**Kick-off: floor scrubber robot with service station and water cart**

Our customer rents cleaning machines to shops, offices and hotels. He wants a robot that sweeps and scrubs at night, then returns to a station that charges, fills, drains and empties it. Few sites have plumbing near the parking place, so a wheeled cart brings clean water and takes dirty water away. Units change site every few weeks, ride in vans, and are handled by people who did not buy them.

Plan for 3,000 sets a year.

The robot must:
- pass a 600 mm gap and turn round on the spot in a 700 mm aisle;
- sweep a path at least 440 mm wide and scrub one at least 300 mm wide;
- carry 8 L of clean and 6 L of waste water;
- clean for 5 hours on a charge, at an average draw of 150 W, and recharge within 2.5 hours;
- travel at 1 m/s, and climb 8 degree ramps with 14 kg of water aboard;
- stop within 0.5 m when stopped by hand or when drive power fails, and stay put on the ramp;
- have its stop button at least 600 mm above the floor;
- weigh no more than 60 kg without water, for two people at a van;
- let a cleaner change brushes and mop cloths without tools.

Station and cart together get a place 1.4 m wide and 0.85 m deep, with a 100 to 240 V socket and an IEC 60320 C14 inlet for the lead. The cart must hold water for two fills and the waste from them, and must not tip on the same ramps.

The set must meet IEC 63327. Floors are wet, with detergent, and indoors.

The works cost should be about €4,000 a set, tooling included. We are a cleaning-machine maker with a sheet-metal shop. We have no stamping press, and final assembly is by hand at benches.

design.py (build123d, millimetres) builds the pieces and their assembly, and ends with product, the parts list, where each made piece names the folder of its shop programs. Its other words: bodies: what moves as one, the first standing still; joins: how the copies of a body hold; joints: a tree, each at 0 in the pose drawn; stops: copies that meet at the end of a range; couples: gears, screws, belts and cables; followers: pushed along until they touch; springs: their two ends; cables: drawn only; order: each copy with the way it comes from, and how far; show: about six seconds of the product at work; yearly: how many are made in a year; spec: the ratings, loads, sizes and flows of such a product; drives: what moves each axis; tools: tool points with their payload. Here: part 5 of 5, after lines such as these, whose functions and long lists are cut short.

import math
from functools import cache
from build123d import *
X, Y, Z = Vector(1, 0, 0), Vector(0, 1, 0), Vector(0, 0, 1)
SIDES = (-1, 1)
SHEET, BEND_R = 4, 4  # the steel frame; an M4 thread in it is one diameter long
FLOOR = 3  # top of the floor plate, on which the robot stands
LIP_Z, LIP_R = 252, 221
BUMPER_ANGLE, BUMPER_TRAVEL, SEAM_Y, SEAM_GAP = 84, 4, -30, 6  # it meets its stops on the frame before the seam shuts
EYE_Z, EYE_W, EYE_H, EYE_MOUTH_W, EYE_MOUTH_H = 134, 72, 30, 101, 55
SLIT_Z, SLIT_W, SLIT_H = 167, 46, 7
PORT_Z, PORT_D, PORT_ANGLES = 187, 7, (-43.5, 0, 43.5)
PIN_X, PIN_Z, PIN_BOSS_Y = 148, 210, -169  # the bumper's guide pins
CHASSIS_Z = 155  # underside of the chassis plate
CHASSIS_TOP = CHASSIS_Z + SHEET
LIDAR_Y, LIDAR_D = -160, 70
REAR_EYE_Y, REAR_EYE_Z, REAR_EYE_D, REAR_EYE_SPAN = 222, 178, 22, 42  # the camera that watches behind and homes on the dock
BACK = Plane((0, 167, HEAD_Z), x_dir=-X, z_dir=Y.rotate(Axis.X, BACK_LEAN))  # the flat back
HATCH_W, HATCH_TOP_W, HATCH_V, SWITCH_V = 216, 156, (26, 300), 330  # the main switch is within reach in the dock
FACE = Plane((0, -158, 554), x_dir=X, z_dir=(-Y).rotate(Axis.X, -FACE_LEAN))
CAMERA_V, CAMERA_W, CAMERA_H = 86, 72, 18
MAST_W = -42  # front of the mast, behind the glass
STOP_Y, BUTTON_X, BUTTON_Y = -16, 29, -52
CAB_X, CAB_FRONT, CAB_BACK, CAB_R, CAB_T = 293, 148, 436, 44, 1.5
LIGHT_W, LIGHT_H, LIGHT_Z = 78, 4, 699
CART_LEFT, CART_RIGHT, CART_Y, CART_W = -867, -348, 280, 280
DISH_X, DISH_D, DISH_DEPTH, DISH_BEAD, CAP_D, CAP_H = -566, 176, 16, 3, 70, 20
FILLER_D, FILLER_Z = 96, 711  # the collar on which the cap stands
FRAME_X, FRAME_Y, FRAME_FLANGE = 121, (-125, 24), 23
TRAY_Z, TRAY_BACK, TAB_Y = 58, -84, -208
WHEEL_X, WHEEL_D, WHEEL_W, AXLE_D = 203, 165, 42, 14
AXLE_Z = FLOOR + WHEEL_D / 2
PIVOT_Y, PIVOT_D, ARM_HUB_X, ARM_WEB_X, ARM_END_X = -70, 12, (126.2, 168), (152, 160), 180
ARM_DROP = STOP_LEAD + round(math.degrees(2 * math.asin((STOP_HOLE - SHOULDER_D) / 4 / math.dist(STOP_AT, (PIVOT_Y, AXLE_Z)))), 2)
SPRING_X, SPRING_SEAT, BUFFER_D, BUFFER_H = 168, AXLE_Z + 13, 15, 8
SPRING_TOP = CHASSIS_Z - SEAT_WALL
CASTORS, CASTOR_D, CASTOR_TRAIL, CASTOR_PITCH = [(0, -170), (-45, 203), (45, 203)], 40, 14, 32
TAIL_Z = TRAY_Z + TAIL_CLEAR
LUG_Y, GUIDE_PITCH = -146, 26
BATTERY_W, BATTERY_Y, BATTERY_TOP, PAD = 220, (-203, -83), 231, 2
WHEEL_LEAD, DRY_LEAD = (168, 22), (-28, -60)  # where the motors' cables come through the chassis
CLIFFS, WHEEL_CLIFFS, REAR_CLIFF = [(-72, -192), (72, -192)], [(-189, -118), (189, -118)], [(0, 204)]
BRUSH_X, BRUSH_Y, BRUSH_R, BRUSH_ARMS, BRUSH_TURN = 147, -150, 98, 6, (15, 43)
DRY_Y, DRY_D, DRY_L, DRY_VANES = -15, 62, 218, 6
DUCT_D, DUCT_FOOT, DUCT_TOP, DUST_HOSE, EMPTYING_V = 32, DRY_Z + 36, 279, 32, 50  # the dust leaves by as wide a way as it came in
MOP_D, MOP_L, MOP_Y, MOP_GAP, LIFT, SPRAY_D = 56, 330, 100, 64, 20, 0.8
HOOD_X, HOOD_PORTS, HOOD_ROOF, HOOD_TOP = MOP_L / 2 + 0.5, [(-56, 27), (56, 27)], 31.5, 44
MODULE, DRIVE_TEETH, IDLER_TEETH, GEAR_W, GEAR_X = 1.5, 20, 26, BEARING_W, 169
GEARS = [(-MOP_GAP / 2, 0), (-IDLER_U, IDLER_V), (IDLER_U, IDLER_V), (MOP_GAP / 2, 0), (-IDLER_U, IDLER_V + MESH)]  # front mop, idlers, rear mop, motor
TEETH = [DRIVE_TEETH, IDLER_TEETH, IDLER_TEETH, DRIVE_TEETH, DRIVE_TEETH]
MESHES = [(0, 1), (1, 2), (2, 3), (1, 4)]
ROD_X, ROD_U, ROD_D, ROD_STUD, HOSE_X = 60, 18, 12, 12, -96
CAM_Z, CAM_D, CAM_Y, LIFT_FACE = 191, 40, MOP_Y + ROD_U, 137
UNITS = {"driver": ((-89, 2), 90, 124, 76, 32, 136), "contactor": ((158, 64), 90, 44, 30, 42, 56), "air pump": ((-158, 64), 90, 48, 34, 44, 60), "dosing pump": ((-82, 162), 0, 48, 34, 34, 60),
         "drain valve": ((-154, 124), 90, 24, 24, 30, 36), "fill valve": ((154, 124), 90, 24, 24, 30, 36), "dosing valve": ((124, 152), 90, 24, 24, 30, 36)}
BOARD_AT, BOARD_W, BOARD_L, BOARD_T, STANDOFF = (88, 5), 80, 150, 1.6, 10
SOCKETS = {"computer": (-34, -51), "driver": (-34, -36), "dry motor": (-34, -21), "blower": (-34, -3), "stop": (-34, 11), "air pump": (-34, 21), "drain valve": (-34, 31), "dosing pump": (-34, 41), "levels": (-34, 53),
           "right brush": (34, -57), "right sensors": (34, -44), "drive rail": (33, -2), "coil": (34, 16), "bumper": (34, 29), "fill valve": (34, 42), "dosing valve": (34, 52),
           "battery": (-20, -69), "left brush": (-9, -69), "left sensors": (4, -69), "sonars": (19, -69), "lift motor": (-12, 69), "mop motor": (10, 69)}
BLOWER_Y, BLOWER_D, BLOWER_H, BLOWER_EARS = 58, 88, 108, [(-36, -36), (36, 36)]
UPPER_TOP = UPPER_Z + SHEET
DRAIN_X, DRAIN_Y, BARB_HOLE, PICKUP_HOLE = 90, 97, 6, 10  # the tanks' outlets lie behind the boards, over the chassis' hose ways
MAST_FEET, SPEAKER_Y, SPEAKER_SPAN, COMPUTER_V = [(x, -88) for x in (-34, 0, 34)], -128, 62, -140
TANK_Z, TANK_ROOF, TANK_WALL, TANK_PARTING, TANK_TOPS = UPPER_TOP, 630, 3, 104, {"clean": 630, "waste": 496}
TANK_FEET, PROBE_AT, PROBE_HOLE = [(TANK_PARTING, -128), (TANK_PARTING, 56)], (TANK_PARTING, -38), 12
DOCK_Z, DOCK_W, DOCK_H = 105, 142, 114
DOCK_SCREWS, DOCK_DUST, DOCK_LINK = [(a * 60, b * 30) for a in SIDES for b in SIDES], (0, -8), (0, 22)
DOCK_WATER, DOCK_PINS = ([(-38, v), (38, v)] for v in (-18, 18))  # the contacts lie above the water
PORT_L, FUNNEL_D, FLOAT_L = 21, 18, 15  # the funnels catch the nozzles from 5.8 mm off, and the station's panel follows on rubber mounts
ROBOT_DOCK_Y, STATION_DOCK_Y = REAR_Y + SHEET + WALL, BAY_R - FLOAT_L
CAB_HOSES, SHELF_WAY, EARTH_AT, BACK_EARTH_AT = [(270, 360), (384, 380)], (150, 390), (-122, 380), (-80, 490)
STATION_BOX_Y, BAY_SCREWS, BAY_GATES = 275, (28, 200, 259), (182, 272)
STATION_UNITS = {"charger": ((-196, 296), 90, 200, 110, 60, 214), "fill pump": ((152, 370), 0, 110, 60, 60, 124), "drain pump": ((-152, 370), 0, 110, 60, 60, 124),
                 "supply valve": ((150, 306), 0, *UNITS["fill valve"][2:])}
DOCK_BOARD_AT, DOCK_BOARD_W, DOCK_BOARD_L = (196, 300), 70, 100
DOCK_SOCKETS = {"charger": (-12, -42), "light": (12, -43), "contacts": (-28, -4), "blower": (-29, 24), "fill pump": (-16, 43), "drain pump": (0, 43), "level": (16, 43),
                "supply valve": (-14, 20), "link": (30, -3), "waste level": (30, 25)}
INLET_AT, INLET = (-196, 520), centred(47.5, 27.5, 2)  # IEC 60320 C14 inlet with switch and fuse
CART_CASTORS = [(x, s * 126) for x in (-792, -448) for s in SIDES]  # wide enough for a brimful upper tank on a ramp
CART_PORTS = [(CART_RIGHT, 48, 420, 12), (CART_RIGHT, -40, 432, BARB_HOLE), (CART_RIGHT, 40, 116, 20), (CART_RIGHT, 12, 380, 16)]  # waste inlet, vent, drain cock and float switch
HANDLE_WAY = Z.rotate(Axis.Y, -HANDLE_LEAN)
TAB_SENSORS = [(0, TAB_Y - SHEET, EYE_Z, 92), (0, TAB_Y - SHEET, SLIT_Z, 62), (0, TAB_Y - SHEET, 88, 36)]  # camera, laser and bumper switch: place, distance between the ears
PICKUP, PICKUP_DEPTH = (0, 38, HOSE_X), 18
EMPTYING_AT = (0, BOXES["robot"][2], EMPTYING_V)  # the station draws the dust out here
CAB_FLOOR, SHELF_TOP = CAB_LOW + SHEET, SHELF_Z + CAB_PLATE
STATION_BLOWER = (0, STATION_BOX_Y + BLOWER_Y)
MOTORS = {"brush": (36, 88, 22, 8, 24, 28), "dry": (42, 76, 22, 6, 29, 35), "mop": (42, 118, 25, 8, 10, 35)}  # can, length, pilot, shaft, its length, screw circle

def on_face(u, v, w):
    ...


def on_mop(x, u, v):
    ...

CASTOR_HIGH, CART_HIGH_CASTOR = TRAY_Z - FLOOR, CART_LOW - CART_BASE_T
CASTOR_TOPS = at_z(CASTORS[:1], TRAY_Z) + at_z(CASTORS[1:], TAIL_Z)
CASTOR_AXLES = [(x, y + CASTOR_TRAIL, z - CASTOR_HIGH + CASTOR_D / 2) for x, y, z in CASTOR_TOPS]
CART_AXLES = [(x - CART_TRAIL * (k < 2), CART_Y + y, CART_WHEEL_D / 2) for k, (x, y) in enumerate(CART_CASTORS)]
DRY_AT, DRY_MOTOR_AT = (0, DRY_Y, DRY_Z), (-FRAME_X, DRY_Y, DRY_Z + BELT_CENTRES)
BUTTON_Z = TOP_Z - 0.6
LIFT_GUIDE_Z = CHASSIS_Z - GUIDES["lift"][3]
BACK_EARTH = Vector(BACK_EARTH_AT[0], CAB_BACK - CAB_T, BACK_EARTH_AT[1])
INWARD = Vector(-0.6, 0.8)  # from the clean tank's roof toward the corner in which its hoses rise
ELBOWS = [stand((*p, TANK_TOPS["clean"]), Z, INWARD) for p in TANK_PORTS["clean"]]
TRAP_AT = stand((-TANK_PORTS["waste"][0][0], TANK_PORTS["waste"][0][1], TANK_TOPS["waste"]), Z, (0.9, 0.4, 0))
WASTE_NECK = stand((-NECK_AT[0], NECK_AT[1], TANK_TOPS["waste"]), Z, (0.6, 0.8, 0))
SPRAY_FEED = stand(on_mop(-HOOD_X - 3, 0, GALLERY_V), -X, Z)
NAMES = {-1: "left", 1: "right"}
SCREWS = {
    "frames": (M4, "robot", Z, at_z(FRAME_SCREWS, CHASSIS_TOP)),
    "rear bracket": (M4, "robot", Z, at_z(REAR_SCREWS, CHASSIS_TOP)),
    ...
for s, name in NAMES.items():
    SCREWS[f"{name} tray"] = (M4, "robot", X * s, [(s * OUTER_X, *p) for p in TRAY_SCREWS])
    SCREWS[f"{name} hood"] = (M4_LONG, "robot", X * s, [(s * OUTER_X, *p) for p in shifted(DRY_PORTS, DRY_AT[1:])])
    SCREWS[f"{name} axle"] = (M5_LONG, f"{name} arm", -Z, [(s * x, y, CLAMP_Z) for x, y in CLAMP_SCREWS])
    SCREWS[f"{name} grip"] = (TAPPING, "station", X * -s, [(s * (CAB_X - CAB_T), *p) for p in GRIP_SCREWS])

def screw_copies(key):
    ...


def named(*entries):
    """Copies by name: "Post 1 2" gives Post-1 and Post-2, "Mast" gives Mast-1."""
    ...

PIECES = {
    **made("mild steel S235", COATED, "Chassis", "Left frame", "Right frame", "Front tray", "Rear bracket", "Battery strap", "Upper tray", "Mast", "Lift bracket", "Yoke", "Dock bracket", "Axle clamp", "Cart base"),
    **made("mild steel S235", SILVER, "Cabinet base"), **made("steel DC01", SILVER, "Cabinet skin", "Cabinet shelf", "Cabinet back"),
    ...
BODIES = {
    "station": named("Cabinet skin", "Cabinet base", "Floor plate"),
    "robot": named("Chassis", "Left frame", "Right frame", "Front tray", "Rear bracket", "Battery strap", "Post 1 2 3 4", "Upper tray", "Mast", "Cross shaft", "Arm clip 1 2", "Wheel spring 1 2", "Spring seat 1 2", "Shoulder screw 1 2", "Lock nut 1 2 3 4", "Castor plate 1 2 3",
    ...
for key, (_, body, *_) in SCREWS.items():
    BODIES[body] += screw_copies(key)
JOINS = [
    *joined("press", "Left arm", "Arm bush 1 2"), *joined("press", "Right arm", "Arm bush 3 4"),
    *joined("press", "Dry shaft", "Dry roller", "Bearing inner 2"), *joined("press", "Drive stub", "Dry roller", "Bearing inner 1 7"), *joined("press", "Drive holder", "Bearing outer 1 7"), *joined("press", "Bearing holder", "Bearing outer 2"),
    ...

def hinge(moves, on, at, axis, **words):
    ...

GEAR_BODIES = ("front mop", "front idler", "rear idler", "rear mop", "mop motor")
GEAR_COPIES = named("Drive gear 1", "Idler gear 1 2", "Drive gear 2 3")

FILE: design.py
JOINTS = [
    # No joint holds the robot to the station: it stands on the floor plate and steers freely on its two wheels
    {"name": "travel", "type": "turn-slide", "on": "station", "moves": "robot", "at": [0, 0, FLOOR], "axis": [0, -1, 0], "about": [0, 0, 1], "range": {"slide": [0, 900], "turn": [-180, 180]},
     "after": {"travel.slide": 600}, "lifts_off": True, "comes_out": True},
    *[hinge(f"{name} arm", "robot", (s * sum(ARM_HUB_X) / 2, PIVOT_Y, AXLE_Z), X, range=[-ARM_DROP, 0], after={"travel.slide": 600}) for s, name in NAMES.items()],  # a wheel drops where the floor falls away
    *[hinge(f"{name} wheel", f"{name} arm", (s * WHEEL_X, 0, AXLE_Z), X) for s, name in NAMES.items()],
    *[hinge(f"{name} brush", "robot", (s * BRUSH_X, BRUSH_Y, TRAY_Z), Z * -s) for s, name in NAMES.items()],
    hinge("dry roller", "robot", DRY_AT, X), hinge("dry motor", "robot", DRY_MOTOR_AT, X),
    hinge("lift cam", "robot", (0, CAM_Y, CAM_Z), Y, range=[0, 180]),
    {"name": "mop lift", "type": "slide", "on": "robot", "moves": "mop module", "at": [ROD_X, CAM_Y, CHASSIS_Z], "axis": [0, 0, 1], "range": [-LIFT, 0]},
    *[hinge(name, "mop module", on_mop(GEAR_X, *at), X) for name, at in zip(GEAR_BODIES, GEARS)],
    {"name": "bumper", "type": "slide", "on": "robot", "moves": "bumper", "at": [PIN_X, LUG_Y, PIN_Z], "axis": [0, 1, 0], "range": [0, BUMPER_TRAVEL]},  # hit low or at one side, it tips about its pins
    {"name": "bumper switch", "type": "slide", "on": "robot", "moves": "bumper switch", "at": list(TAB_SENSORS[2][:3]), "axis": [0, 1, 0], "range": [0, BUMPER_TRAVEL]},
    hinge("lidar", "robot", (0, LIDAR_Y, LIP_Z), Z),
    *[j for k, (at, axle) in enumerate(zip(CASTOR_TOPS, CASTOR_AXLES), 1) for j in (hinge(f"castor {k} fork", "robot", at, Z), hinge(f"castor {k} wheel", f"castor {k} fork", axle, X))],
    {"name": "cart", "type": "slide", "on": "station", "moves": "cart", "at": [DISH_X, CART_Y, 0], "axis": [-1, 0, 0], "range": [0, 300], "loose": True},  # it is wheeled anywhere once its cap and waste hose are off
    *[j for k, (x, y) in enumerate(CART_CASTORS[:2], 1) for j in (hinge(f"cart castor {k} fork", "cart", (x, CART_Y + y, CART_HIGH_CASTOR), Z), hinge(f"cart castor {k} wheel", f"cart castor {k} fork", CART_AXLES[k - 1], Y))],
    *[hinge(f"fixed castor {k} wheel", "cart", CART_AXLES[k + 1], Y) for k in (1, 2)],
]


def drive(joint, fixed, moving, rated, peak, rpm, brake=False):
    return {"joint": joint, "by": named(fixed, moving), "rated": rated, "peak": peak, "speed": rpm * 6, "brake": brake}


def spring(copy, start, end):
    return {"copy": copy, "from": [start[0], list(start[1])], "to": [end[0], list(end[1])]}


def put(way, travel, *entries):
    return {"put": named(*entries), "from": list(way), "travel": travel}


def screwed(*keys, travel=None):
    return [{"put": screw_copies(key), "from": list(SCREWS[key][2]), "travel": travel or float(SCREWS[key][0].split("x")[1]) + 2} for key in keys]


def aside(name, way, travel, first, *steps):
    """A group that is built on the bench round its first piece, and then put in."""
    return [{"group": name, "steps": [{"put": named(*first)}, *steps]}, {"put": ["@" + name], "from": list(way), "travel": travel}]


def bearing(k, way):
    return put(way, 40, f"Bearing inner {k}", f"Bearing outer {k}")


def castor(way, name, k):
    return put(way, 30, f"{name} plate {k}", f"{name} fork {k}", f"{name} wheel {k}")


def wheel_steps(s, k):
    name, out = NAMES[s], X * s
    arm = aside(f"{name} wheel", out, 70, [f"{name.title()} arm"], put(-out, 15, f"Arm bush {2 * k - 1}"), put(out, 15, f"Arm bush {2 * k}"), put(out, 40, f"Hub motor stator {k}", f"Hub motor wheel {k}"),
                put(-Z, 10, f"Axle clamp {k}"), *screwed(f"{name} axle"), put(Z, 8, f"Arm buffer {k}"), put(Z, 12, f"Wheel spring {k}"), put(Z, 8, f"Spring seat {k}"))
    return [*arm, put(-Z, 20, f"Arm clip {k}"), put(out, 60, f"Shoulder screw {k}"), put(-out, 10, f"Lock nut {k}")]


def idler_steps(k):
    return aside(f"idler {k}", X, 14, [f"Idler gear {k}"], bearing(k + 7, X))


def mop_steps(k):
    return aside(f"mop {k}", -X, 360, [f"Mop shaft {k}"], put(-X, 30, f"Mop hub {2 * k - 1}"), put(X, 40, f"Mop hub {2 * k}"), put(-X, 360, f"Mop sleeve {k}"), bearing(2 * k + 1, -X), bearing(2 * k + 2, X))


ROBOT_ORDER = [
    put(Z, 10, "Lead grommet 1 2 3"), put(-Z, 25, "Lift guide 1 2"), put(-Y, 25, "Bumper guide 1 2", "Range sensor 3 4", "Bumper stop 2 4"), *screwed("lift guides", "pin guides", "bump sensors"),
    *aside("dry hood", -Z, 140, ["Dry hood"], put(Z, 10, "Duct"), put(Y, 10, "Sweep lip")),
    *aside("left frame", -X, 100, ["Left frame"], put(X, 40, "Dry motor", "Dry motor shaft"), *screwed("dry motor")), put(X, 70, "Cross shaft"), *screwed("left hood"),
    *aside("drive end", -X, 40, ["Drive holder"], bearing(1, X), bearing(7, X), put(X, 60, "Drive stub")), *screwed("drive holder"),
    *aside("dry roller", X, 300, ["Dry shaft"], put(X, 250, "Dry roller"), bearing(2, X)),
    put(X, 70, "Right frame"), *screwed("frames", "right hood"), put(X, 20, "Bearing holder"), put(X, 8, "Thumb screw 1 2"),
    put(-X, 30, "Small pulley", "Large pulley"), *screwed("large pulley", "small pulley", travel=60), {"put": named("Belt"), "in_place": "wound"},
    put(Z, 10, "Post 1 2 3 4"), *screwed("post feet"),
    *aside("nose", -Y, 120, ["Front tray"], castor(-Z, "Castor", 1), put(-Z, 10, "Range sensor 1 2 5 6"), put(Z, 30, "Brush motor 1 2", "Brush motor shaft 1 2"), put(-Y, 10, "Depth camera", "Line laser", "Bumper switch", "Bumper switch plunger", "Bumper stop 1 3"),
           *screwed("front castor", "cliff sensors", "brush motors", "front sensors")),
    *screwed("left tray", "right tray"), *wheel_steps(-1, 1), *wheel_steps(1, 2), put(Z, 12, "Lock nut 3 4"), *screwed("bump stops"),
    *aside("mop module", -Z, 150, ["Mop hood"], put(Z, 25, "Dip tube"), put(X, 10, "Gallery plug"), put(X, 15, "Gear case"), put(X, 16, "Idler pin 1 2"), put(-X, 20, "Mop motor", "Mop motor shaft"), *screwed("mop motor"), *mop_steps(1), *mop_steps(2),
           put(-X, 15, "Mop end plate"), *screwed("mop end"), put(-X, 14, "Spray elbow"), put(X, 12, "Drive gear 1 2 3"), *idler_steps(1), *idler_steps(2), put(X, 10, "Gear cover"), *screwed("gear cover"),
           put(Z, 14, "Lift rod 1 2"), put(Z, 140, "Lift spring 1 2")),
    put(Z, 10, "Lift bracket"), *screwed("lift bracket"), put(Y, 30, "Lift motor", "Lift motor shaft"), *screwed("lift motor"), put(-Y, 12, "Lift cam"), put(Z, 10, "Yoke"), *screwed("yoke"),
    *aside("tail", Y, 70, ["Rear bracket"], castor(-Z, "Castor", 2), castor(-Z, "Castor", 3), put(-Z, 10, "Range sensor 7"), *screwed("rear castors", "rear cliff sensor"),
           *aside("robot dock", Y, 30, ["Dock panel 1"], put(Y, 30, "Contact pad 1 2", "Dust valve", "Dock link 1"), put(-Y, 30, "Contact nut 1 2", "Push button nut 4")), *screwed("robot dock"), put(-Y, 12, "Port elbow 1 2")),
    *screwed("rear bracket"), put(-Z, 20, "Side brush 1 2"), put(-Z, 12, "Long thumb screw 1 2"),
    *aside("battery", Z, 180, ["Battery"], put(-Z, 10, "Battery pad 1 2 4 5"), put(Z, 10, "Battery pad 3 6")), put(Z, 80, "Battery strap"), *screwed("strap"), put(Z, 10, "Lidar base", "Lidar head"), *screwed("lidar"),
    put(Z, 10, "Wheel driver", "Contactor", "Air pump", "Dosing pump", "Valve 1 2 3", "Blower 1", "Rear camera", "Standoff 1 2 3 4 5 6"), *screwed("units", "rear camera"), put(Z, 10, "Main board"), *screwed("main board"),
    *aside("left flank", -X, 30, ["Left flank"], put(X, 12, "Wall sensor 1"), put(Z, 5, "Cover insert 3 4 5")), *aside("right flank", X, 30, ["Right flank"], put(-X, 12, "Wall sensor 2"), put(Z, 5, "Cover insert 6 7 8")), *screwed("flanks"),
    put(-Y, 10, "Bumper spring 1 2"),
    *aside("bumper", -Y, 220, ["Bumper"], put(Y, 15, "Bumper insert 1 2", "Sonar 1 2 3"), put(-Y, 20, "Sensor band", "Rub strip")), put(Y, 55, "Shoulder screw 3 4"),
    put(Z, 130, "Deck"), *aside("pan", Z, 20, ["Head pan"], put(-Y, 45, "Notch liner")), put(Z, 30, "Upper tray"), *screwed("post heads"),
    put(Z, 26, "Duct seal"), put(Z, 25, "Bag box"), put(Z, 230, "Filter 1"), put(Z, 220, "Dust bag"), put(Z, 5, "Bag box gasket"), put(Z, 12, "Bag box lid"),
    *aside("clean tank", Z, 14, ["Clean tank"], put(Z, 340, "Hose elbow 1 2", "Long level probe"), put(-Z, 10, "Hose barb 1")),
    *aside("waste tank", Z, 14, ["Waste tank"], put(Z, 205, "Tank neck", "Membrane trap", "Level probe"), put(-Z, 10, "Hose barb 2"), put(Z, 75, "Strainer"), put(Z, 12, "Tank lid")),
    *aside("mast", Z - Y * 0.1, 380, ["Mast"], put(Z, 10, "Speaker"), *screwed("speaker"), put(-FACE.z_dir, 10, "Computer"), *screwed("computer")), *screwed("mast", travel=260),
    *aside("shell", Z, 380, ["Head shell"], put(BACK.z_dir, 30, "Cover insert 1 2", "Main switch"), put(-BACK.z_dir, 24, "Push button nut 3")), *screwed("crown"), put(FACE.z_dir, 20, "Face surround"),
    *aside("face", FACE.z_dir, 55, ["Face bezel"], put(-FACE.z_dir, 50, "Screen", "Face camera"), put(FACE.z_dir, 10, "Face glass")), *screwed("bezel"), put(Z, 5, "Panel fastener 1 2"),
    *aside("crown", Z, 35, ["Top panel"], put(Z, 30, "Stop button", "Push button 1 2"), put(-Z, 30, "Stop button nut", "Push button nut 1 2")),
    put(BACK.z_dir, 10, "Hatch"), *screwed("hatch"),
]
ORDER = [
    {"put": named("Cabinet base")}, *aside("skin", Z, 20, ["Cabinet skin"], put(-Y, 5, "Press nut M3 9 10 11 12 13 14")),
    *aside("shelf", Z, 310, ["Cabinet shelf"], put(-Z, 5, "Press nut M3 1 2 3 4 5 6 7 8", "Press nut M4 1 2 3")), put(-Z, 14, "Foot 1 2 3 4", "Floor plate"), *screwed("floor plate"),
    put(-X, 10, "Hose grommet 1 2"), put(Z, 10, "Loom grommet"), put(Y, 300, "Bay wall"), put(Y, 300, "Bay hood"),
    *aside("dock", Y, 170, ["Dock bracket"], put(Z, 10, "Blower 2"), *screwed("station blower")), *screwed("dock bracket", "bay"), put(-Y, 6, "Dock mount 1 2 3 4"),
    *aside("station dock", -Y, 30, ["Dock panel 2"], put(-Y, 30, "Sprung contact 1 2", "Nozzle 1 2", "Dust bellows", "Dock link 2"), put(Y, 30, "Contact nut 3 4", "Push button nut 5")), *screwed("station dock"),
    {"put": named("Nozzle ring 1 2"), "in_place": "opened"}, put(Y, 12, "Port elbow 3 4"),
    put(Z, 10, "Valve 4"), *screwed("supply valve", travel=40), put(Z, 10, "Transfer pump 1 2"), *screwed("station pumps"), put(-X, 10, "Grip 1"), put(X, 10, "Grip 2"), *screwed("left grip", "right grip"),
    put(Z, 25, "Charger", "Station bag box", "Earth lug", "Standoff 7 8 9 10"), *screwed("charger", "earth"), *screwed("station box", travel=210), put(Z, 10, "Dock board"), *screwed("dock board"),
    put(Z, 30, "Filter 2"), put(Z, 200, "Station bag"), put(Z, 5, "Station box gasket"), put(Z, 12, "Station box lid"),
    *aside("back", Y, 30, ["Cabinet back"], put(Y, 30, "Mains inlet"), *screwed("back earth"), put(-Y, 10, "Earth lug 2"), put(-Y, 10, "Earth nut")), *screwed("back"), put(Z, 50, "Cabinet band"), {"put": named("Light bar"), "path": [[0, 30, 0], [0, 0, 60]]}, put(Z, 12, "Cabinet lid"),
    *aside("cart", -X, 100, ["Cart lower tank"], put(-Z, 16, "Tank boss 1 2 3 4"), put(X, 65, "Hose barb 3", "Drain cock", "Waste coupling", "Float switch"), put(Y, 15, "Cleanout cap"), put(-Z, 10, "Cart base"), *screwed("cart base"),
           castor(-Z, "Cart castor", 1), castor(-Z, "Cart castor", 2), put(-Z, 10, "Fixed castor fork 1 2", "Fixed castor wheel 1 2"), {"put": screw_copies("cart castors"), "path": [[0, 0, -14], [-130, 0, 0]]}, *screwed("fixed castors", travel=90),
           put(Z, 10, "Cart upper tank"), put(HANDLE_WAY, 15, "Cart handle"), *aside("cap", Z, 260, ["Cart cap"], put(-Z, 35, "Suction lance"))),
    *aside("robot", -Y, 620, ["Chassis"], *ROBOT_ORDER),
]

# Rails of the robot
#   battery, 25.6 V, 60 A fuse in the pack: to the contactor (6 mm2) and to the main board (1.5 mm2, 5 A fuse); charged at 29.2 V 15 A from the contact pads
#   the main switch on the head's back works the pack's enable input, which cuts every rail
#   drive rail, 25.6 V behind the contactor, 6 mm2: wheel driver 30 A peak, main board 20 A peak; the stop button's contacts lie in series with the contactor's coil
#   12 V 3 A, 5 V 3 A and 3.3 V from the main board's converters
# Loads and inputs
#   hub motors with Hall sensors, encoders and brakes: wheel driver, which takes its orders by CAN and holds each brake off with 0.3 A
#   without the drive rail the brakes' springs give 2 x 73 N at the tyres: 68 kg stop from 1.2 m/s in 0.3 m, and stand on 12 degrees
#   blower (8 A peak, 10 A fuse), mop motor (4 A, 6.3 A fuse), dry motor (2.5 A, 4 A fuse): their own drivers, with a speed line and a tacho line from the main board
#   lift motor with encoder and home switch, brush motors: a current-limited bridge and a 2 A fuse each; pumps and valves: a MOSFET each, behind one 2 A fuse
#   the two brush bridges give opposite polarity, so both brushes sweep inward at the front
#   range, wall and level sensors, line laser, sonars and dock link: 5 V and RS-485 from the main board; bumper switch: an input of the main board
#   computer: 12 V and CAN; it feeds and reads screen, cameras, lidar, speaker and push buttons
#   it drives at 1 m/s at most, and at 0.5 m/s on ramps and on a new site until its ramps are marked, stops when a camera fails, and on level ground opens the brakes while both push buttons are held
#   the main board opens the contactor when the computer falls silent
#   the depth camera sees a drop 0.3 to 2 m ahead; the five floor sensors guard nose, wheels and tail at the 0.2 m/s that are driven near an edge and in reverse
# One mode runs at a time; computer, sensors, wheels and brakes take 65 W in each. Sweeping: blower 45 W, roller 20 W, brushes 15 W. Scrubbing: mops 70 W, pumps and valve 15 W
# Station: mains to the charger, earth to the cabinet; 29.2 V 15 A to the dock board, which switches contacts, pumps, supply valve, blower and light bar and reads the cart's two level switches
#   fill pump with supply valve, and drain pump: a 2.5 A time-lag fuse each; light bar: 0.5 A; the blower's driver limits its own current
#   its pilot finds the pack's signature on the contacts; over the infrared link the robot starts and stops charging, filling, draining and emptying by its own probes
# A loom or hose that branches is drawn as one run to each end, without its splice or Y-piece, and each hose without the ear clamps at its ends
# The cables' woven sleeves, where they pass openings without a grommet, are not drawn either

def cable(d, start, way_out, *rest, on="robot", finish="black rubber"):
    """From start along way_out, through the points, to the last point along the last vector. A body's name changes what carries the points after it."""
    *points, way_in = rest
    through = [[on, list(start), list(way_out)]]
    for p in points:
        if isinstance(p, str):
            on = p
        else:
            through.append([on, list(p)])
    through[-1].append(list(way_in))
    return {"d": d, "finish": finish, "through": through}


def hose(*way, on="robot"):
    return cable(8, *way, on=on, finish="#d9dee2 plastic")


def socket(name):
    return (BOARD_AT[0] + SOCKETS[name][0], BOARD_AT[1] + SOCKETS[name][1], CHASSIS_TOP + STANDOFF + BOARD_T)


def from_board(d, name, *way):
    return cable(d, socket(name), Z, *way)


def from_dock_board(d, name, *way):
    return cable(d, (DOCK_BOARD_AT[0] + DOCK_SOCKETS[name][0], DOCK_BOARD_AT[1] + DOCK_SOCKETS[name][1], SHELF_TOP + STANDOFF + BOARD_T), Z, *way, on="station")


def nipple(name, s):
    (x, y), turn, length, _, height, _ = {**UNITS, **STATION_UNITS}[name]
    return (x + s * length / 4 * (turn == 0), y + s * length / 4 * (turn != 0), (CHASSIS_TOP if name in UNITS else CAB_FLOOR) + height + 10)


def on_side(s, *points):
    return [(s * x, y, z) for x, y, z in points]


def computer(u, v):
    return on_face(u, COMPUTER_V + v, MAST_W - SHEET - 32)


ROUND_LUG = [(150, -78, 200), (184, -112, 186)]  # the loom's way round the edge of the chassis to the nose
ACROSS = [(62, -70, 212), (0, -72, 222), (-100, -74, 214)]  # and over to the left side
RIGHT_LOOM, LEFT_LOOM = [(128, -46, 196), *ROUND_LUG], [(84, -66, 196), *ACROSS, *on_side(-1, *ROUND_LUG)]
POWER = [
    cable(8, (84, BATTERY_Y[1], 218), Y, (104, -40, 232), (146, 22, 236), (158, 58, 201), -Z),
    from_board(5, "battery", (56, -58, 198), (32, -62, 204), (24, BATTERY_Y[1], 204), -Y),
    cable(7, (158, 42, 192), -Y, (128, -6, 216), (60, -42, 214), (-10, -46, 186), (-51, -42, 172), -X),
    from_board(8, "drive rail", (126, 22, 214), (146, 62, 232), (158, 76, 201), -Z),
    from_board(3, "coil", (126, 40, 192), (143, 56, 190), X),
    from_board(3, "driver", (36, -44, 190), (-20, -54, 176), (-51, -54, 168), -X),
    cable(6, (-127, 22, 182), -X, (-156, 22, 180), (-WHEEL_LEAD[0], WHEEL_LEAD[1], 157), (-160, 30, 126), "left arm", (-142, 24, 98), (-ARM_WEB_X[0], 3, AXLE_Z), (-0.6, -0.8, 0)),
    cable(6, (-51, -30, 184), X, (-10, -40, 204), (70, -30, 226), (150, 4, 204), (*WHEEL_LEAD, 157), (160, 30, 126), "right arm", (142, 24, 98), (ARM_WEB_X[0], 3, AXLE_Z), (0.6, -0.8, 0)),
    *[cable(4, (u, ROBOT_DOCK_Y - 12, DOCK_Z + v), -Y, *on_side(s, (52, 206, 122), (50, 178, 130), (26, 150, 140), (24, 0, 143), (12, BATTERY_Y[1], 143)), -Y) for s, (u, v) in zip(SIDES, DOCK_PINS)],
    cable(3, BACK.from_local_coords((0, SWITCH_V, -26)), -BACK.z_dir, (8, 10, 590), (12, -46, 548), (12, -54, 420), (12, -56, 290), (28, -60, 244), (44, BATTERY_Y[1], 220), -Y),
]
DRIVES = [
    from_board(5, "blower", (44, 18, 200), (21.2, BLOWER_Y - 21.2, 200), (-0.7, 0.7, 0)),
    from_board(5, "dry motor", (34, -42, 198), (-12, -60, 190), (*DRY_LEAD, 157), (-26, -46, 118), (MOTORS["dry"][1] - FRAME_X, DRY_Y, 100), -X),
    from_board(5, "mop motor", (100, 92, 206), (102, 122, 176), (90, 136, 140), (48, 138, 128), "mop module", (22, 104, 126), on_mop(HOOD_X - MOTORS["mop"][1], *GEARS[4]), X),
    from_board(4, "lift motor", (80, 92, 212), (86, 134, 230), (88, 155, 209.5), -Z),
    from_board(4, "right brush", (132, -66, 196), (176, -96, 186), (190, -124, 150), (164, -144, 132), (-0.95, -0.3, 0)),
    from_board(4, "left brush", (66, -66, 198), (0, -70, 214), (-110, -74, 206), (-176, -96, 186), (-190, -124, 150), (-164, -144, 132), (0.95, -0.3, 0)),
    from_board(3, "air pump", (56, 70, 196), (20, 104, 196), (-90, 78, 200), (-141, 64, 186), -X),
    from_board(3, "drain valve", (56, 74, 190), (20, 102, 184), (-90, 82, 194), (-142, 92, 186), (-160, 98, 180), (-160, 112, 176), Y),
    from_board(3, "dosing pump", (54, 76, 184), (20, 100, 170), (-36, 104, 172), (-38, 150, 174), (-58, 160, 176), -X),
    from_board(3, "fill valve", (126, 76, 194), (144, 98, 186), (146, 112, 178), Y),
    from_board(3, "dosing valve", (116, 84, 196), (114, 120, 184), (116, 140, 178), Y),
]

SENSORS = [
    *[from_board(3, f"{NAMES[s]} sensors", *loom, *on_side(s, *branch), way) for s, loom in ((-1, LEFT_LOOM), (1, RIGHT_LOOM)) for branch, way in (
        ([(184, -148, 168), (162, -156, 162), (PIN_X, -152, 178)], Z),
        ([(184, -150, 162), (140, -188, 140), (102, -214, 80), (82, -214, 54), (72, -198, 53)], Y),
        ([(200, -114, 140), (208, -118, 66), (195, -118, 53)], X * -s),
        ([(208, -100, 150), (230, -62, 104), (238, -22, 79)], Y))],
    from_board(3, "right sensors", *RIGHT_LOOM, (182, -152, 164), (120, -204, 164), (60, -224, 167), (25, -224, SLIT_Z), -X),
    from_board(3, "bumper", (134, 10, 200), *RIGHT_LOOM, (184, -150, 162), (140, -188, 140), (80, -220, 100), (13, -226, 88), -X),
    *[from_board(3, "sonars", (122, -74, 198), (178, -104, 194), (188, -140, 176), "bumper", *branch) for branch in (
        [(176, -164, 164), (168, -173, 180), Z],
        [(150, -182, 172), (80, -222, 184), (7, -241, PORT_Z), -X],
        [(150, -182, 172), (80, -222, 184), (0, -230, 198), (-80, -222, 184), (-146, -186, 166), (-168, -173, 180), Z])],
    from_board(3, "levels", (54, 20, 204), (22, -50, 232), (17, -56, 290), (36, -50, 420), (40, -46, 596), (58, -38, 638), (PROBE_AT[0] - 8, PROBE_AT[1], 634), X),
    from_board(3, "levels", (54, 20, 204), (18, -48, 226), (-17, -56, 290), (-36, -50, 400), (-41, -48, 482), (-60, -42, 505), (8 - PROBE_AT[0], PROBE_AT[1], 500), -X),
    *[from_board(3, "levels", (52, 84, 222), (32, 136, 238), (24, 182, 208), (24, 190, 150), *branch) for branch in (
        [(22, 210, 131), (6, 218, DOCK_Z + DOCK_LINK[1]), -X],
        [(26, 180, 110), (8, 173, 70), (0, 180, 53), (0, REAR_CLIFF[0][1] - 10, 52), Y])],
]
HEAD = [
    from_board(5, "computer", (40, -52, 208), (10, -62, 250), (8, -63, 300), (12, -80, 346), computer(16, -44), FACE.z_dir),
    from_board(4, "stop", (46, -6, 200), (14, -46, 236), (0, -53, 290), (0, -50, 540), (0, -26, 600), (0, STOP_Y, BUTTON_Z - 26), Z),
    cable(4, (0, LIDAR_Y + LIDAR_D / 2, 237.5), Y, (0, -98, 237.5), (0, -76, 238.5), (0, -61, 256), (0, -64, 300), (0, -80, 346), computer(0, -44), FACE.z_dir),
    cable(4, (-40, -222, EYE_Z), -X, (-96, -214, 146), (-122, -186, 204), (-122, -146, 232), (-112, -78, 232), (-30, -64, 238), (-9, -63, 290), (-12, -80, 346), computer(-16, -44), FACE.z_dir),
    cable(3, (12, SPEAKER_Y + 20, 302), Y, (22, -92, 318), (30, -92, 350), computer(32, -44), FACE.z_dir),
    cable(3, (10, REAR_EYE_Y - 8, 182), -Y, (30, 188, 212), (44, 140, 242), (54, 60, 244), (30, -42, 248), (16, -62, 290), (22, -80, 346), computer(24, -44), FACE.z_dir),
    cable(4, computer(0, 46), -FACE.z_dir, on_face(0, -70, -92), on_face(0, -22, -62), on_face(0, -10, -10.5), FACE.z_dir),
    cable(3, computer(16, 46), -FACE.z_dir, on_face(16, -70, -90), on_face(16, 0, -56), on_face(16, 46, -24), on_face(16, CAMERA_V - 7.5, -14), FACE.y_dir),
    *[cable(2.5, computer(s * 32, 46), -FACE.z_dir, (s * 31, -72, 480), (s * 30, -58, 570), (s * BUTTON_X, BUTTON_Y, BUTTON_Z - 26), Z) for s in SIDES],
]
PORT_Y, PORT_TOP = ROBOT_DOCK_Y - PORT_L - 21, DOCK_Z + DOCK_WATER[0][1] + 18  # where a hose meets the robot's port elbows


def spout(place, out=18, high=7):
    """The end of an elbow's nipple."""
    return (place * Pos(out, 0, high)).position


WATER = [
    hose((38, PORT_Y, PORT_TOP), Z, (42, 196, 160), (62, 200, 200), (112, 184, 224), (146, 156, 230), nipple("fill valve", 1), -Z),
    hose(nipple("fill valve", -1), Z, (140, 130, 240), (84, 132, 254), (59, 138, 284), (60, 110, 400), (60, 78, 520), (50, 46, 618), spout(ELBOWS[0]), -INWARD),
    hose(spout(ELBOWS[1]), INWARD, (76, 61, 622), (73, 90, 520), (73, 118, 400), (72, 147, 284), (70, 154, 246), (66, 182, 204), (62, 188, 156), (72, 190, 104), (74, 190, TAIL_Z), -Z),  # vent and overflow, led to the floor
    hose((DRAIN_X, DRAIN_Y, TANK_Z - 13), -Z, (98, 104, 236), (120, 130, 222), nipple("dosing valve", -1), -Z),
    hose(nipple("dosing valve", 1), Z, (100, 188, 232), (50, 212, 226), (-20, 214, 220), (-64, 188, 228), nipple("dosing pump", 1), -Z),
    hose(nipple("dosing pump", -1), Z, (-100, 144, 226), (-103, 130, 190), (-105, 128, 146), "mop module", (-156, 108, 122), spout(SPRAY_FEED), -Z),
    cable(14, on_mop(HOSE_X, PICKUP[0], PICKUP[1] + 13), Z, "robot", (-94, 102, 157), (-92, 114, 212), (-74, 136, 252), (-60, 142, 284), (-62, 121, 380), (-62, 102, 466), (-67, 74, 516), spout(WASTE_NECK, 26, 23), (-0.6, -0.8, 0),
          on="mop module", finish="#d9dee2 plastic"),
    hose(nipple("air pump", 1), Z, (-150, 104, 244), (-122, 134, 256), (-84, 146, 262), (-73, 149, 290), (-77, 124, 400), (-77, 108, 470), (-77, 94, 499), spout(TRAP_AT), (-0.9, -0.4, 0)),
    hose((-DRAIN_X, DRAIN_Y, TANK_Z - 13), -Z, (-108, 94, 242), (-144, 98, 228), nipple("drain valve", -1), -Z),
    hose(nipple("drain valve", 1), Z, (-142, 156, 228), (-108, 188, 214), (-70, 198, 186), (-52, 197, 156), (-38, PORT_Y, PORT_TOP), -Z),
    cable(DUST_HOSE, Vector(EMPTYING_AT) + (0, -2, UPPER_TOP), Y, (-2, 124, 322), (-12, 137, 282), (-32, 143, 244), (-41, 161, 211), (-34, 183, 186), (-16, 186, 156), (-3, 187, 124),
          (0, ROBOT_DOCK_Y - PORT_L + 2, DOCK_Z + DOCK_DUST[1]), Y, finish="dark grey plastic"),  # corrugated; its cuff pulls out of the bag box
]
CART_TOP, STATION_PORT = FILLER_Z + 8, (STATION_DOCK_Y + PORT_L + 21, DOCK_Z + DOCK_WATER[0][1])
STATION = [
    cable(7, (INLET_AT[0], CAB_BACK - 26, INLET_AT[1]), -Y, (-196, 368, 514), (-196, 350, SHELF_TOP + 60), -Z, on="station"),
    cable(3, (INLET_AT[0] + 16, CAB_BACK - 26, INLET_AT[1]), -Y, (-150, 398, 508), (-124, 420, 450), (EARTH_AT[0], EARTH_AT[1] + 18, SHELF_TOP + 2.25), -Y, on="station", finish="#8fae2a plastic"),
    cable(3, BACK_EARTH + (0, -2.25, -18), -Z, (-86, 428, 446), (-112, 420, 430), (EARTH_AT[0], EARTH_AT[1] + 18, SHELF_TOP + 2.25), -Y, on="station", finish="#8fae2a plastic"),
    from_dock_board(7, "charger", (166, 230, 472), (100, 202, 452), (-90, 204, 440), (-141, 214, 440), -X),
    from_dock_board(3, "light", (196, 226, 540), (60, 184, 680), (0, CAB_FRONT + 7.8, LIGHT_Z), -Y),
    *[from_dock_board(4, "contacts", (160, 330, 476), (146 + 3 * s, 384, 440), (146 + 3 * s, 384, 380), (126, 318, 160), (u + 26, 306, 140), (u, STATION_DOCK_Y + 12, DOCK_Z + v), -Y) for s, (u, v) in zip(SIDES, DOCK_PINS)],
    from_dock_board(3, "link", (200, 350, 480), (152, 379, 436), (150, 378, 380), (120, 314, 170), (24, 302, 138), (0, STATION_DOCK_Y + 26, DOCK_Z + DOCK_LINK[1]), -Y),
    from_dock_board(3, "supply valve", (166, 356, 470), (151, 390, 434), (160, 380, 300), (180, 316, 60), (162, 306, CAB_FLOOR + 20), -X),
    from_dock_board(5, "blower", (158, 354, 466), (143, 392, 436), (134, 388, 370), (70, 345, 326), (30, STATION_BLOWER[1], 326), -X),
    from_dock_board(4, "fill pump", (170, 366, 464), (152, 396, 434), (156, 404, 200), (152, 384, CAB_FLOOR + 60), -Z),
    from_dock_board(4, "drain pump", (180, 372, 468), (158, 392, 434), (140, 408, 220), (-100, 412, 130), (-152, 384, CAB_FLOOR + 60), -Z),
    from_dock_board(4, "level", (188, 372, 472), (158, 384, 432), (130, 412, 386), (-160, 390, 384), (-250, 278, 358), (-CAB_X, CAB_HOSES[0][0] + 6, CAB_HOSES[0][1]), (-330, 282, 400), (-335, 286, 626), (-326, 287, 690), "cart",
                    (-348, CART_Y + 6, CART_TOP), (-400, CART_Y + 6, CART_TOP + 1), (DISH_X + 54, CART_Y + 5, CART_TOP - 2), (DISH_X + 8.7, CART_Y + 5, CART_TOP - 2), -X),
    from_dock_board(4, "waste level", (200, 372, 476), (148, 399, 436), (142, 402, 400), (100, 416, 388), (-160, 410, 394), (-260, 392, 381), (-CAB_X, CAB_HOSES[1][0] + 7, CAB_HOSES[1][1]), (-318, 392, 350), (-320, 394, 210), (-316, 350, 158), (-308, 298, 210),
                    (-306, 292, 356), "cart", (CART_RIGHT + 16, CART_Y + CART_PORTS[3][1], CART_PORTS[3][2]), -X),
    cable(10, (DISH_X + 50, CART_Y - 3, CART_TOP), X, (-400, CART_Y - 3, CART_TOP + 3), (-346, CART_Y - 3, CART_TOP + 1), "station", (-324, 275, 690), (-334, 272, 626), (-331, 268, 404), (-CAB_X, CAB_HOSES[0][0] - 3, CAB_HOSES[0][1]), (-230, 290, 330), (-60, 402, 240),
          (140, 392, 160), nipple("fill pump", 1), -Z, on="cart"),
    hose(nipple("fill pump", -1), Z, (142, 338, 112), nipple("supply valve", 1), -Z, on="station"),
    hose(nipple("supply valve", -1), Z, (118, 298, 84), (56, *STATION_PORT), -X, on="station"),
    hose((-56, *STATION_PORT), -X, (-112, 330, 112), nipple("drain pump", 1), -Z, on="station"),
    cable(10, nipple("drain pump", -1), Z, (-200, 376, 290), (-248, 381, 372), (-CAB_X, CAB_HOSES[1][0] - 2, CAB_HOSES[1][1]), (-320, 382, 350), (-322, 384, 210), (-322, 356, 170), (-321, 328, 210),
          "cart", (CART_RIGHT + 27, CART_Y + CART_PORTS[0][1], CART_PORTS[0][2] - 22), Z, on="station"),  # its loop lets the cart out by 300, where a hand reaches the coupling
    cable(DUST_HOSE, (0, STATION_DOCK_Y + PORT_L - 2, DOCK_Z + DOCK_DUST[1]), Y, (24, 352, 118), (100, 356, 210), (102, 300, 310), (60, 268, 350), (12, 260, 372), (0, STATION_BOX_Y + DRY_Y, SHELF_TOP - 17), Z, on="station", finish="dark grey plastic"),
]
CABLES = POWER + DRIVES + SENSORS + HEAD + WATER + STATION

WHEEL_TURN = 360 / (math.pi * WHEEL_D)  # degrees for each mm driven
SPIN = 90 * math.pi / 180 * WHEEL_X * WHEEL_TURN  # of each wheel, in a quarter turn on the spot


def at_work(mm, turn, seconds, clock, cam):
    wheels = {f"{name} wheel": mm * WHEEL_TURN - s * SPIN * turn / 90 for s, name in NAMES.items()}
    brushes = {"left brush": 300 * clock, "right brush": 300 * clock, "dry roller": 540 * clock, "front mop": -360 * clock, "lidar": 360 * clock}
    return {"move": {"travel.slide": mm, "travel.turn": turn, "lift cam": cam, "castor 1 wheel": mm * 360 / (math.pi * CASTOR_D), **wheels, **brushes}, "seconds": seconds, "steady": True}


product = {
    "name": "C3 floor scrubber robot with service station and water cart",
    "yearly": 3000,
    "pieces": PIECES, "bodies": BODIES, "joins": JOINS, "joints": JOINTS,
    "drives": [*[drive(f"{name} wheel", f"Hub motor stator {k}", f"Hub motor wheel {k}", 5, 12, 139, brake=True) for k, name in enumerate(NAMES.values(), 1)],
               *[drive(f"{name} brush", f"Brush motor {k}", f"Brush motor shaft {k}", 0.9, 1.8, 200) for k, name in enumerate(NAMES.values(), 1)],
               drive("dry roller", "Dry motor", "Dry motor shaft", 0.38, 1, 1500), drive("front mop", "Mop motor", "Mop motor shaft", 1.6, 4, 500),
               drive("lift cam", "Lift motor", "Lift motor shaft", 4, 7, 10, brake=True), drive("lidar", "Lidar base", "Lidar head", 0.005, 0.01, 600)],
    "couples": [{"follows": "dry motor", "drive": "dry roller", "between": named("Small pulley", "Large pulley"), "belt": "Belt-1"},
                *[{"follows": GEAR_BODIES[b], "drive": GEAR_BODIES[a], "ratio": -TEETH[a] / TEETH[b], "between": [GEAR_COPIES[b], GEAR_COPIES[a]]} for a, b in MESHES]],
    "followers": [{"joint": "mop lift", "between": named("Yoke", "Lift cam"), "toward": -1}, {"joint": "bumper switch", "between": named("Bumper switch plunger", "Bumper"), "toward": -1}],
    "stops": [*[{"joint": f"{name} arm", "at": -ARM_DROP, "between": named(f"{name.title()} arm", f"Shoulder screw {k}")} for k, name in enumerate(NAMES.values(), 1)],
              *[{"joint": f"{name} arm", "at": 0, "between": [f"Arm buffer-{k}", stop]} for k, (name, stop) in enumerate(zip(NAMES.values(), screw_copies("bump stops")), 1)],
              {"joint": "bumper", "at": 0, "between": named("Shoulder screw 3", "Bumper guide 1")}, {"joint": "bumper", "at": BUMPER_TRAVEL, "between": named("Bumper", "Bumper stop 3")}],
    "springs": [entry for k, (s, name) in enumerate(NAMES.items(), 1) for entry in (
        spring(f"Wheel spring-{k}", (f"{name} arm", (s * SPRING_X, 0, SPRING_SEAT)), ("robot", (s * SPRING_X, 0, SPRING_TOP))),
        spring(f"Lift spring-{k}", ("mop module", on_mop(s * ROD_X, ROD_U, HOOD_TOP)), ("robot", (s * ROD_X, CAM_Y, LIFT_GUIDE_Z))),
        spring(f"Bumper spring-{k}", ("bumper", (s * PIN_X, PIN_BOSS_Y, PIN_Z)), ("robot", (s * PIN_X, LUG_Y - 3, PIN_Z))))],
    "cables": CABLES,
    "order": ORDER,
    "show": [at_work(560, 0, 1.6, 1.6, 0), at_work(620, 0, 0.7, 2.3, 180), at_work(850, 0, 1, 3.3, 180), at_work(850, 70, 0.8, 4.1, 180), at_work(850, -40, 1, 5.1, 180), at_work(850, 0, 0.6, 5.7, 0), at_work(0, 0, 1.8, 6, 0)],
    "tools": [{"on": "Upper tray-1", "at": [0, 0, 400], "payload_kg": 14}],  # 8 L of clean and 6 L of waste water
    "spec": {"grams": 53800 + 25000 + 8900, "volts": 25.6, "watts": 150, "run_hours": 5,
             "flows": [{"of": "air", "bar": 0.15, "in": [0, DRY_Y, DUCT_FOOT + 3], "out": [0, DRY_Y, UPPER_TOP + 20], "bore": 25},
                       {"of": "water", "bar": 0.5, "in": [DOCK_WATER[1][0], STATION_DOCK_Y + PORT_L, DOCK_Z + DOCK_WATER[1][1]], "out": [DOCK_WATER[1][0], ROBOT_DOCK_Y - PORT_L, DOCK_Z + DOCK_WATER[1][1]], "bore": 4.5}]},
}
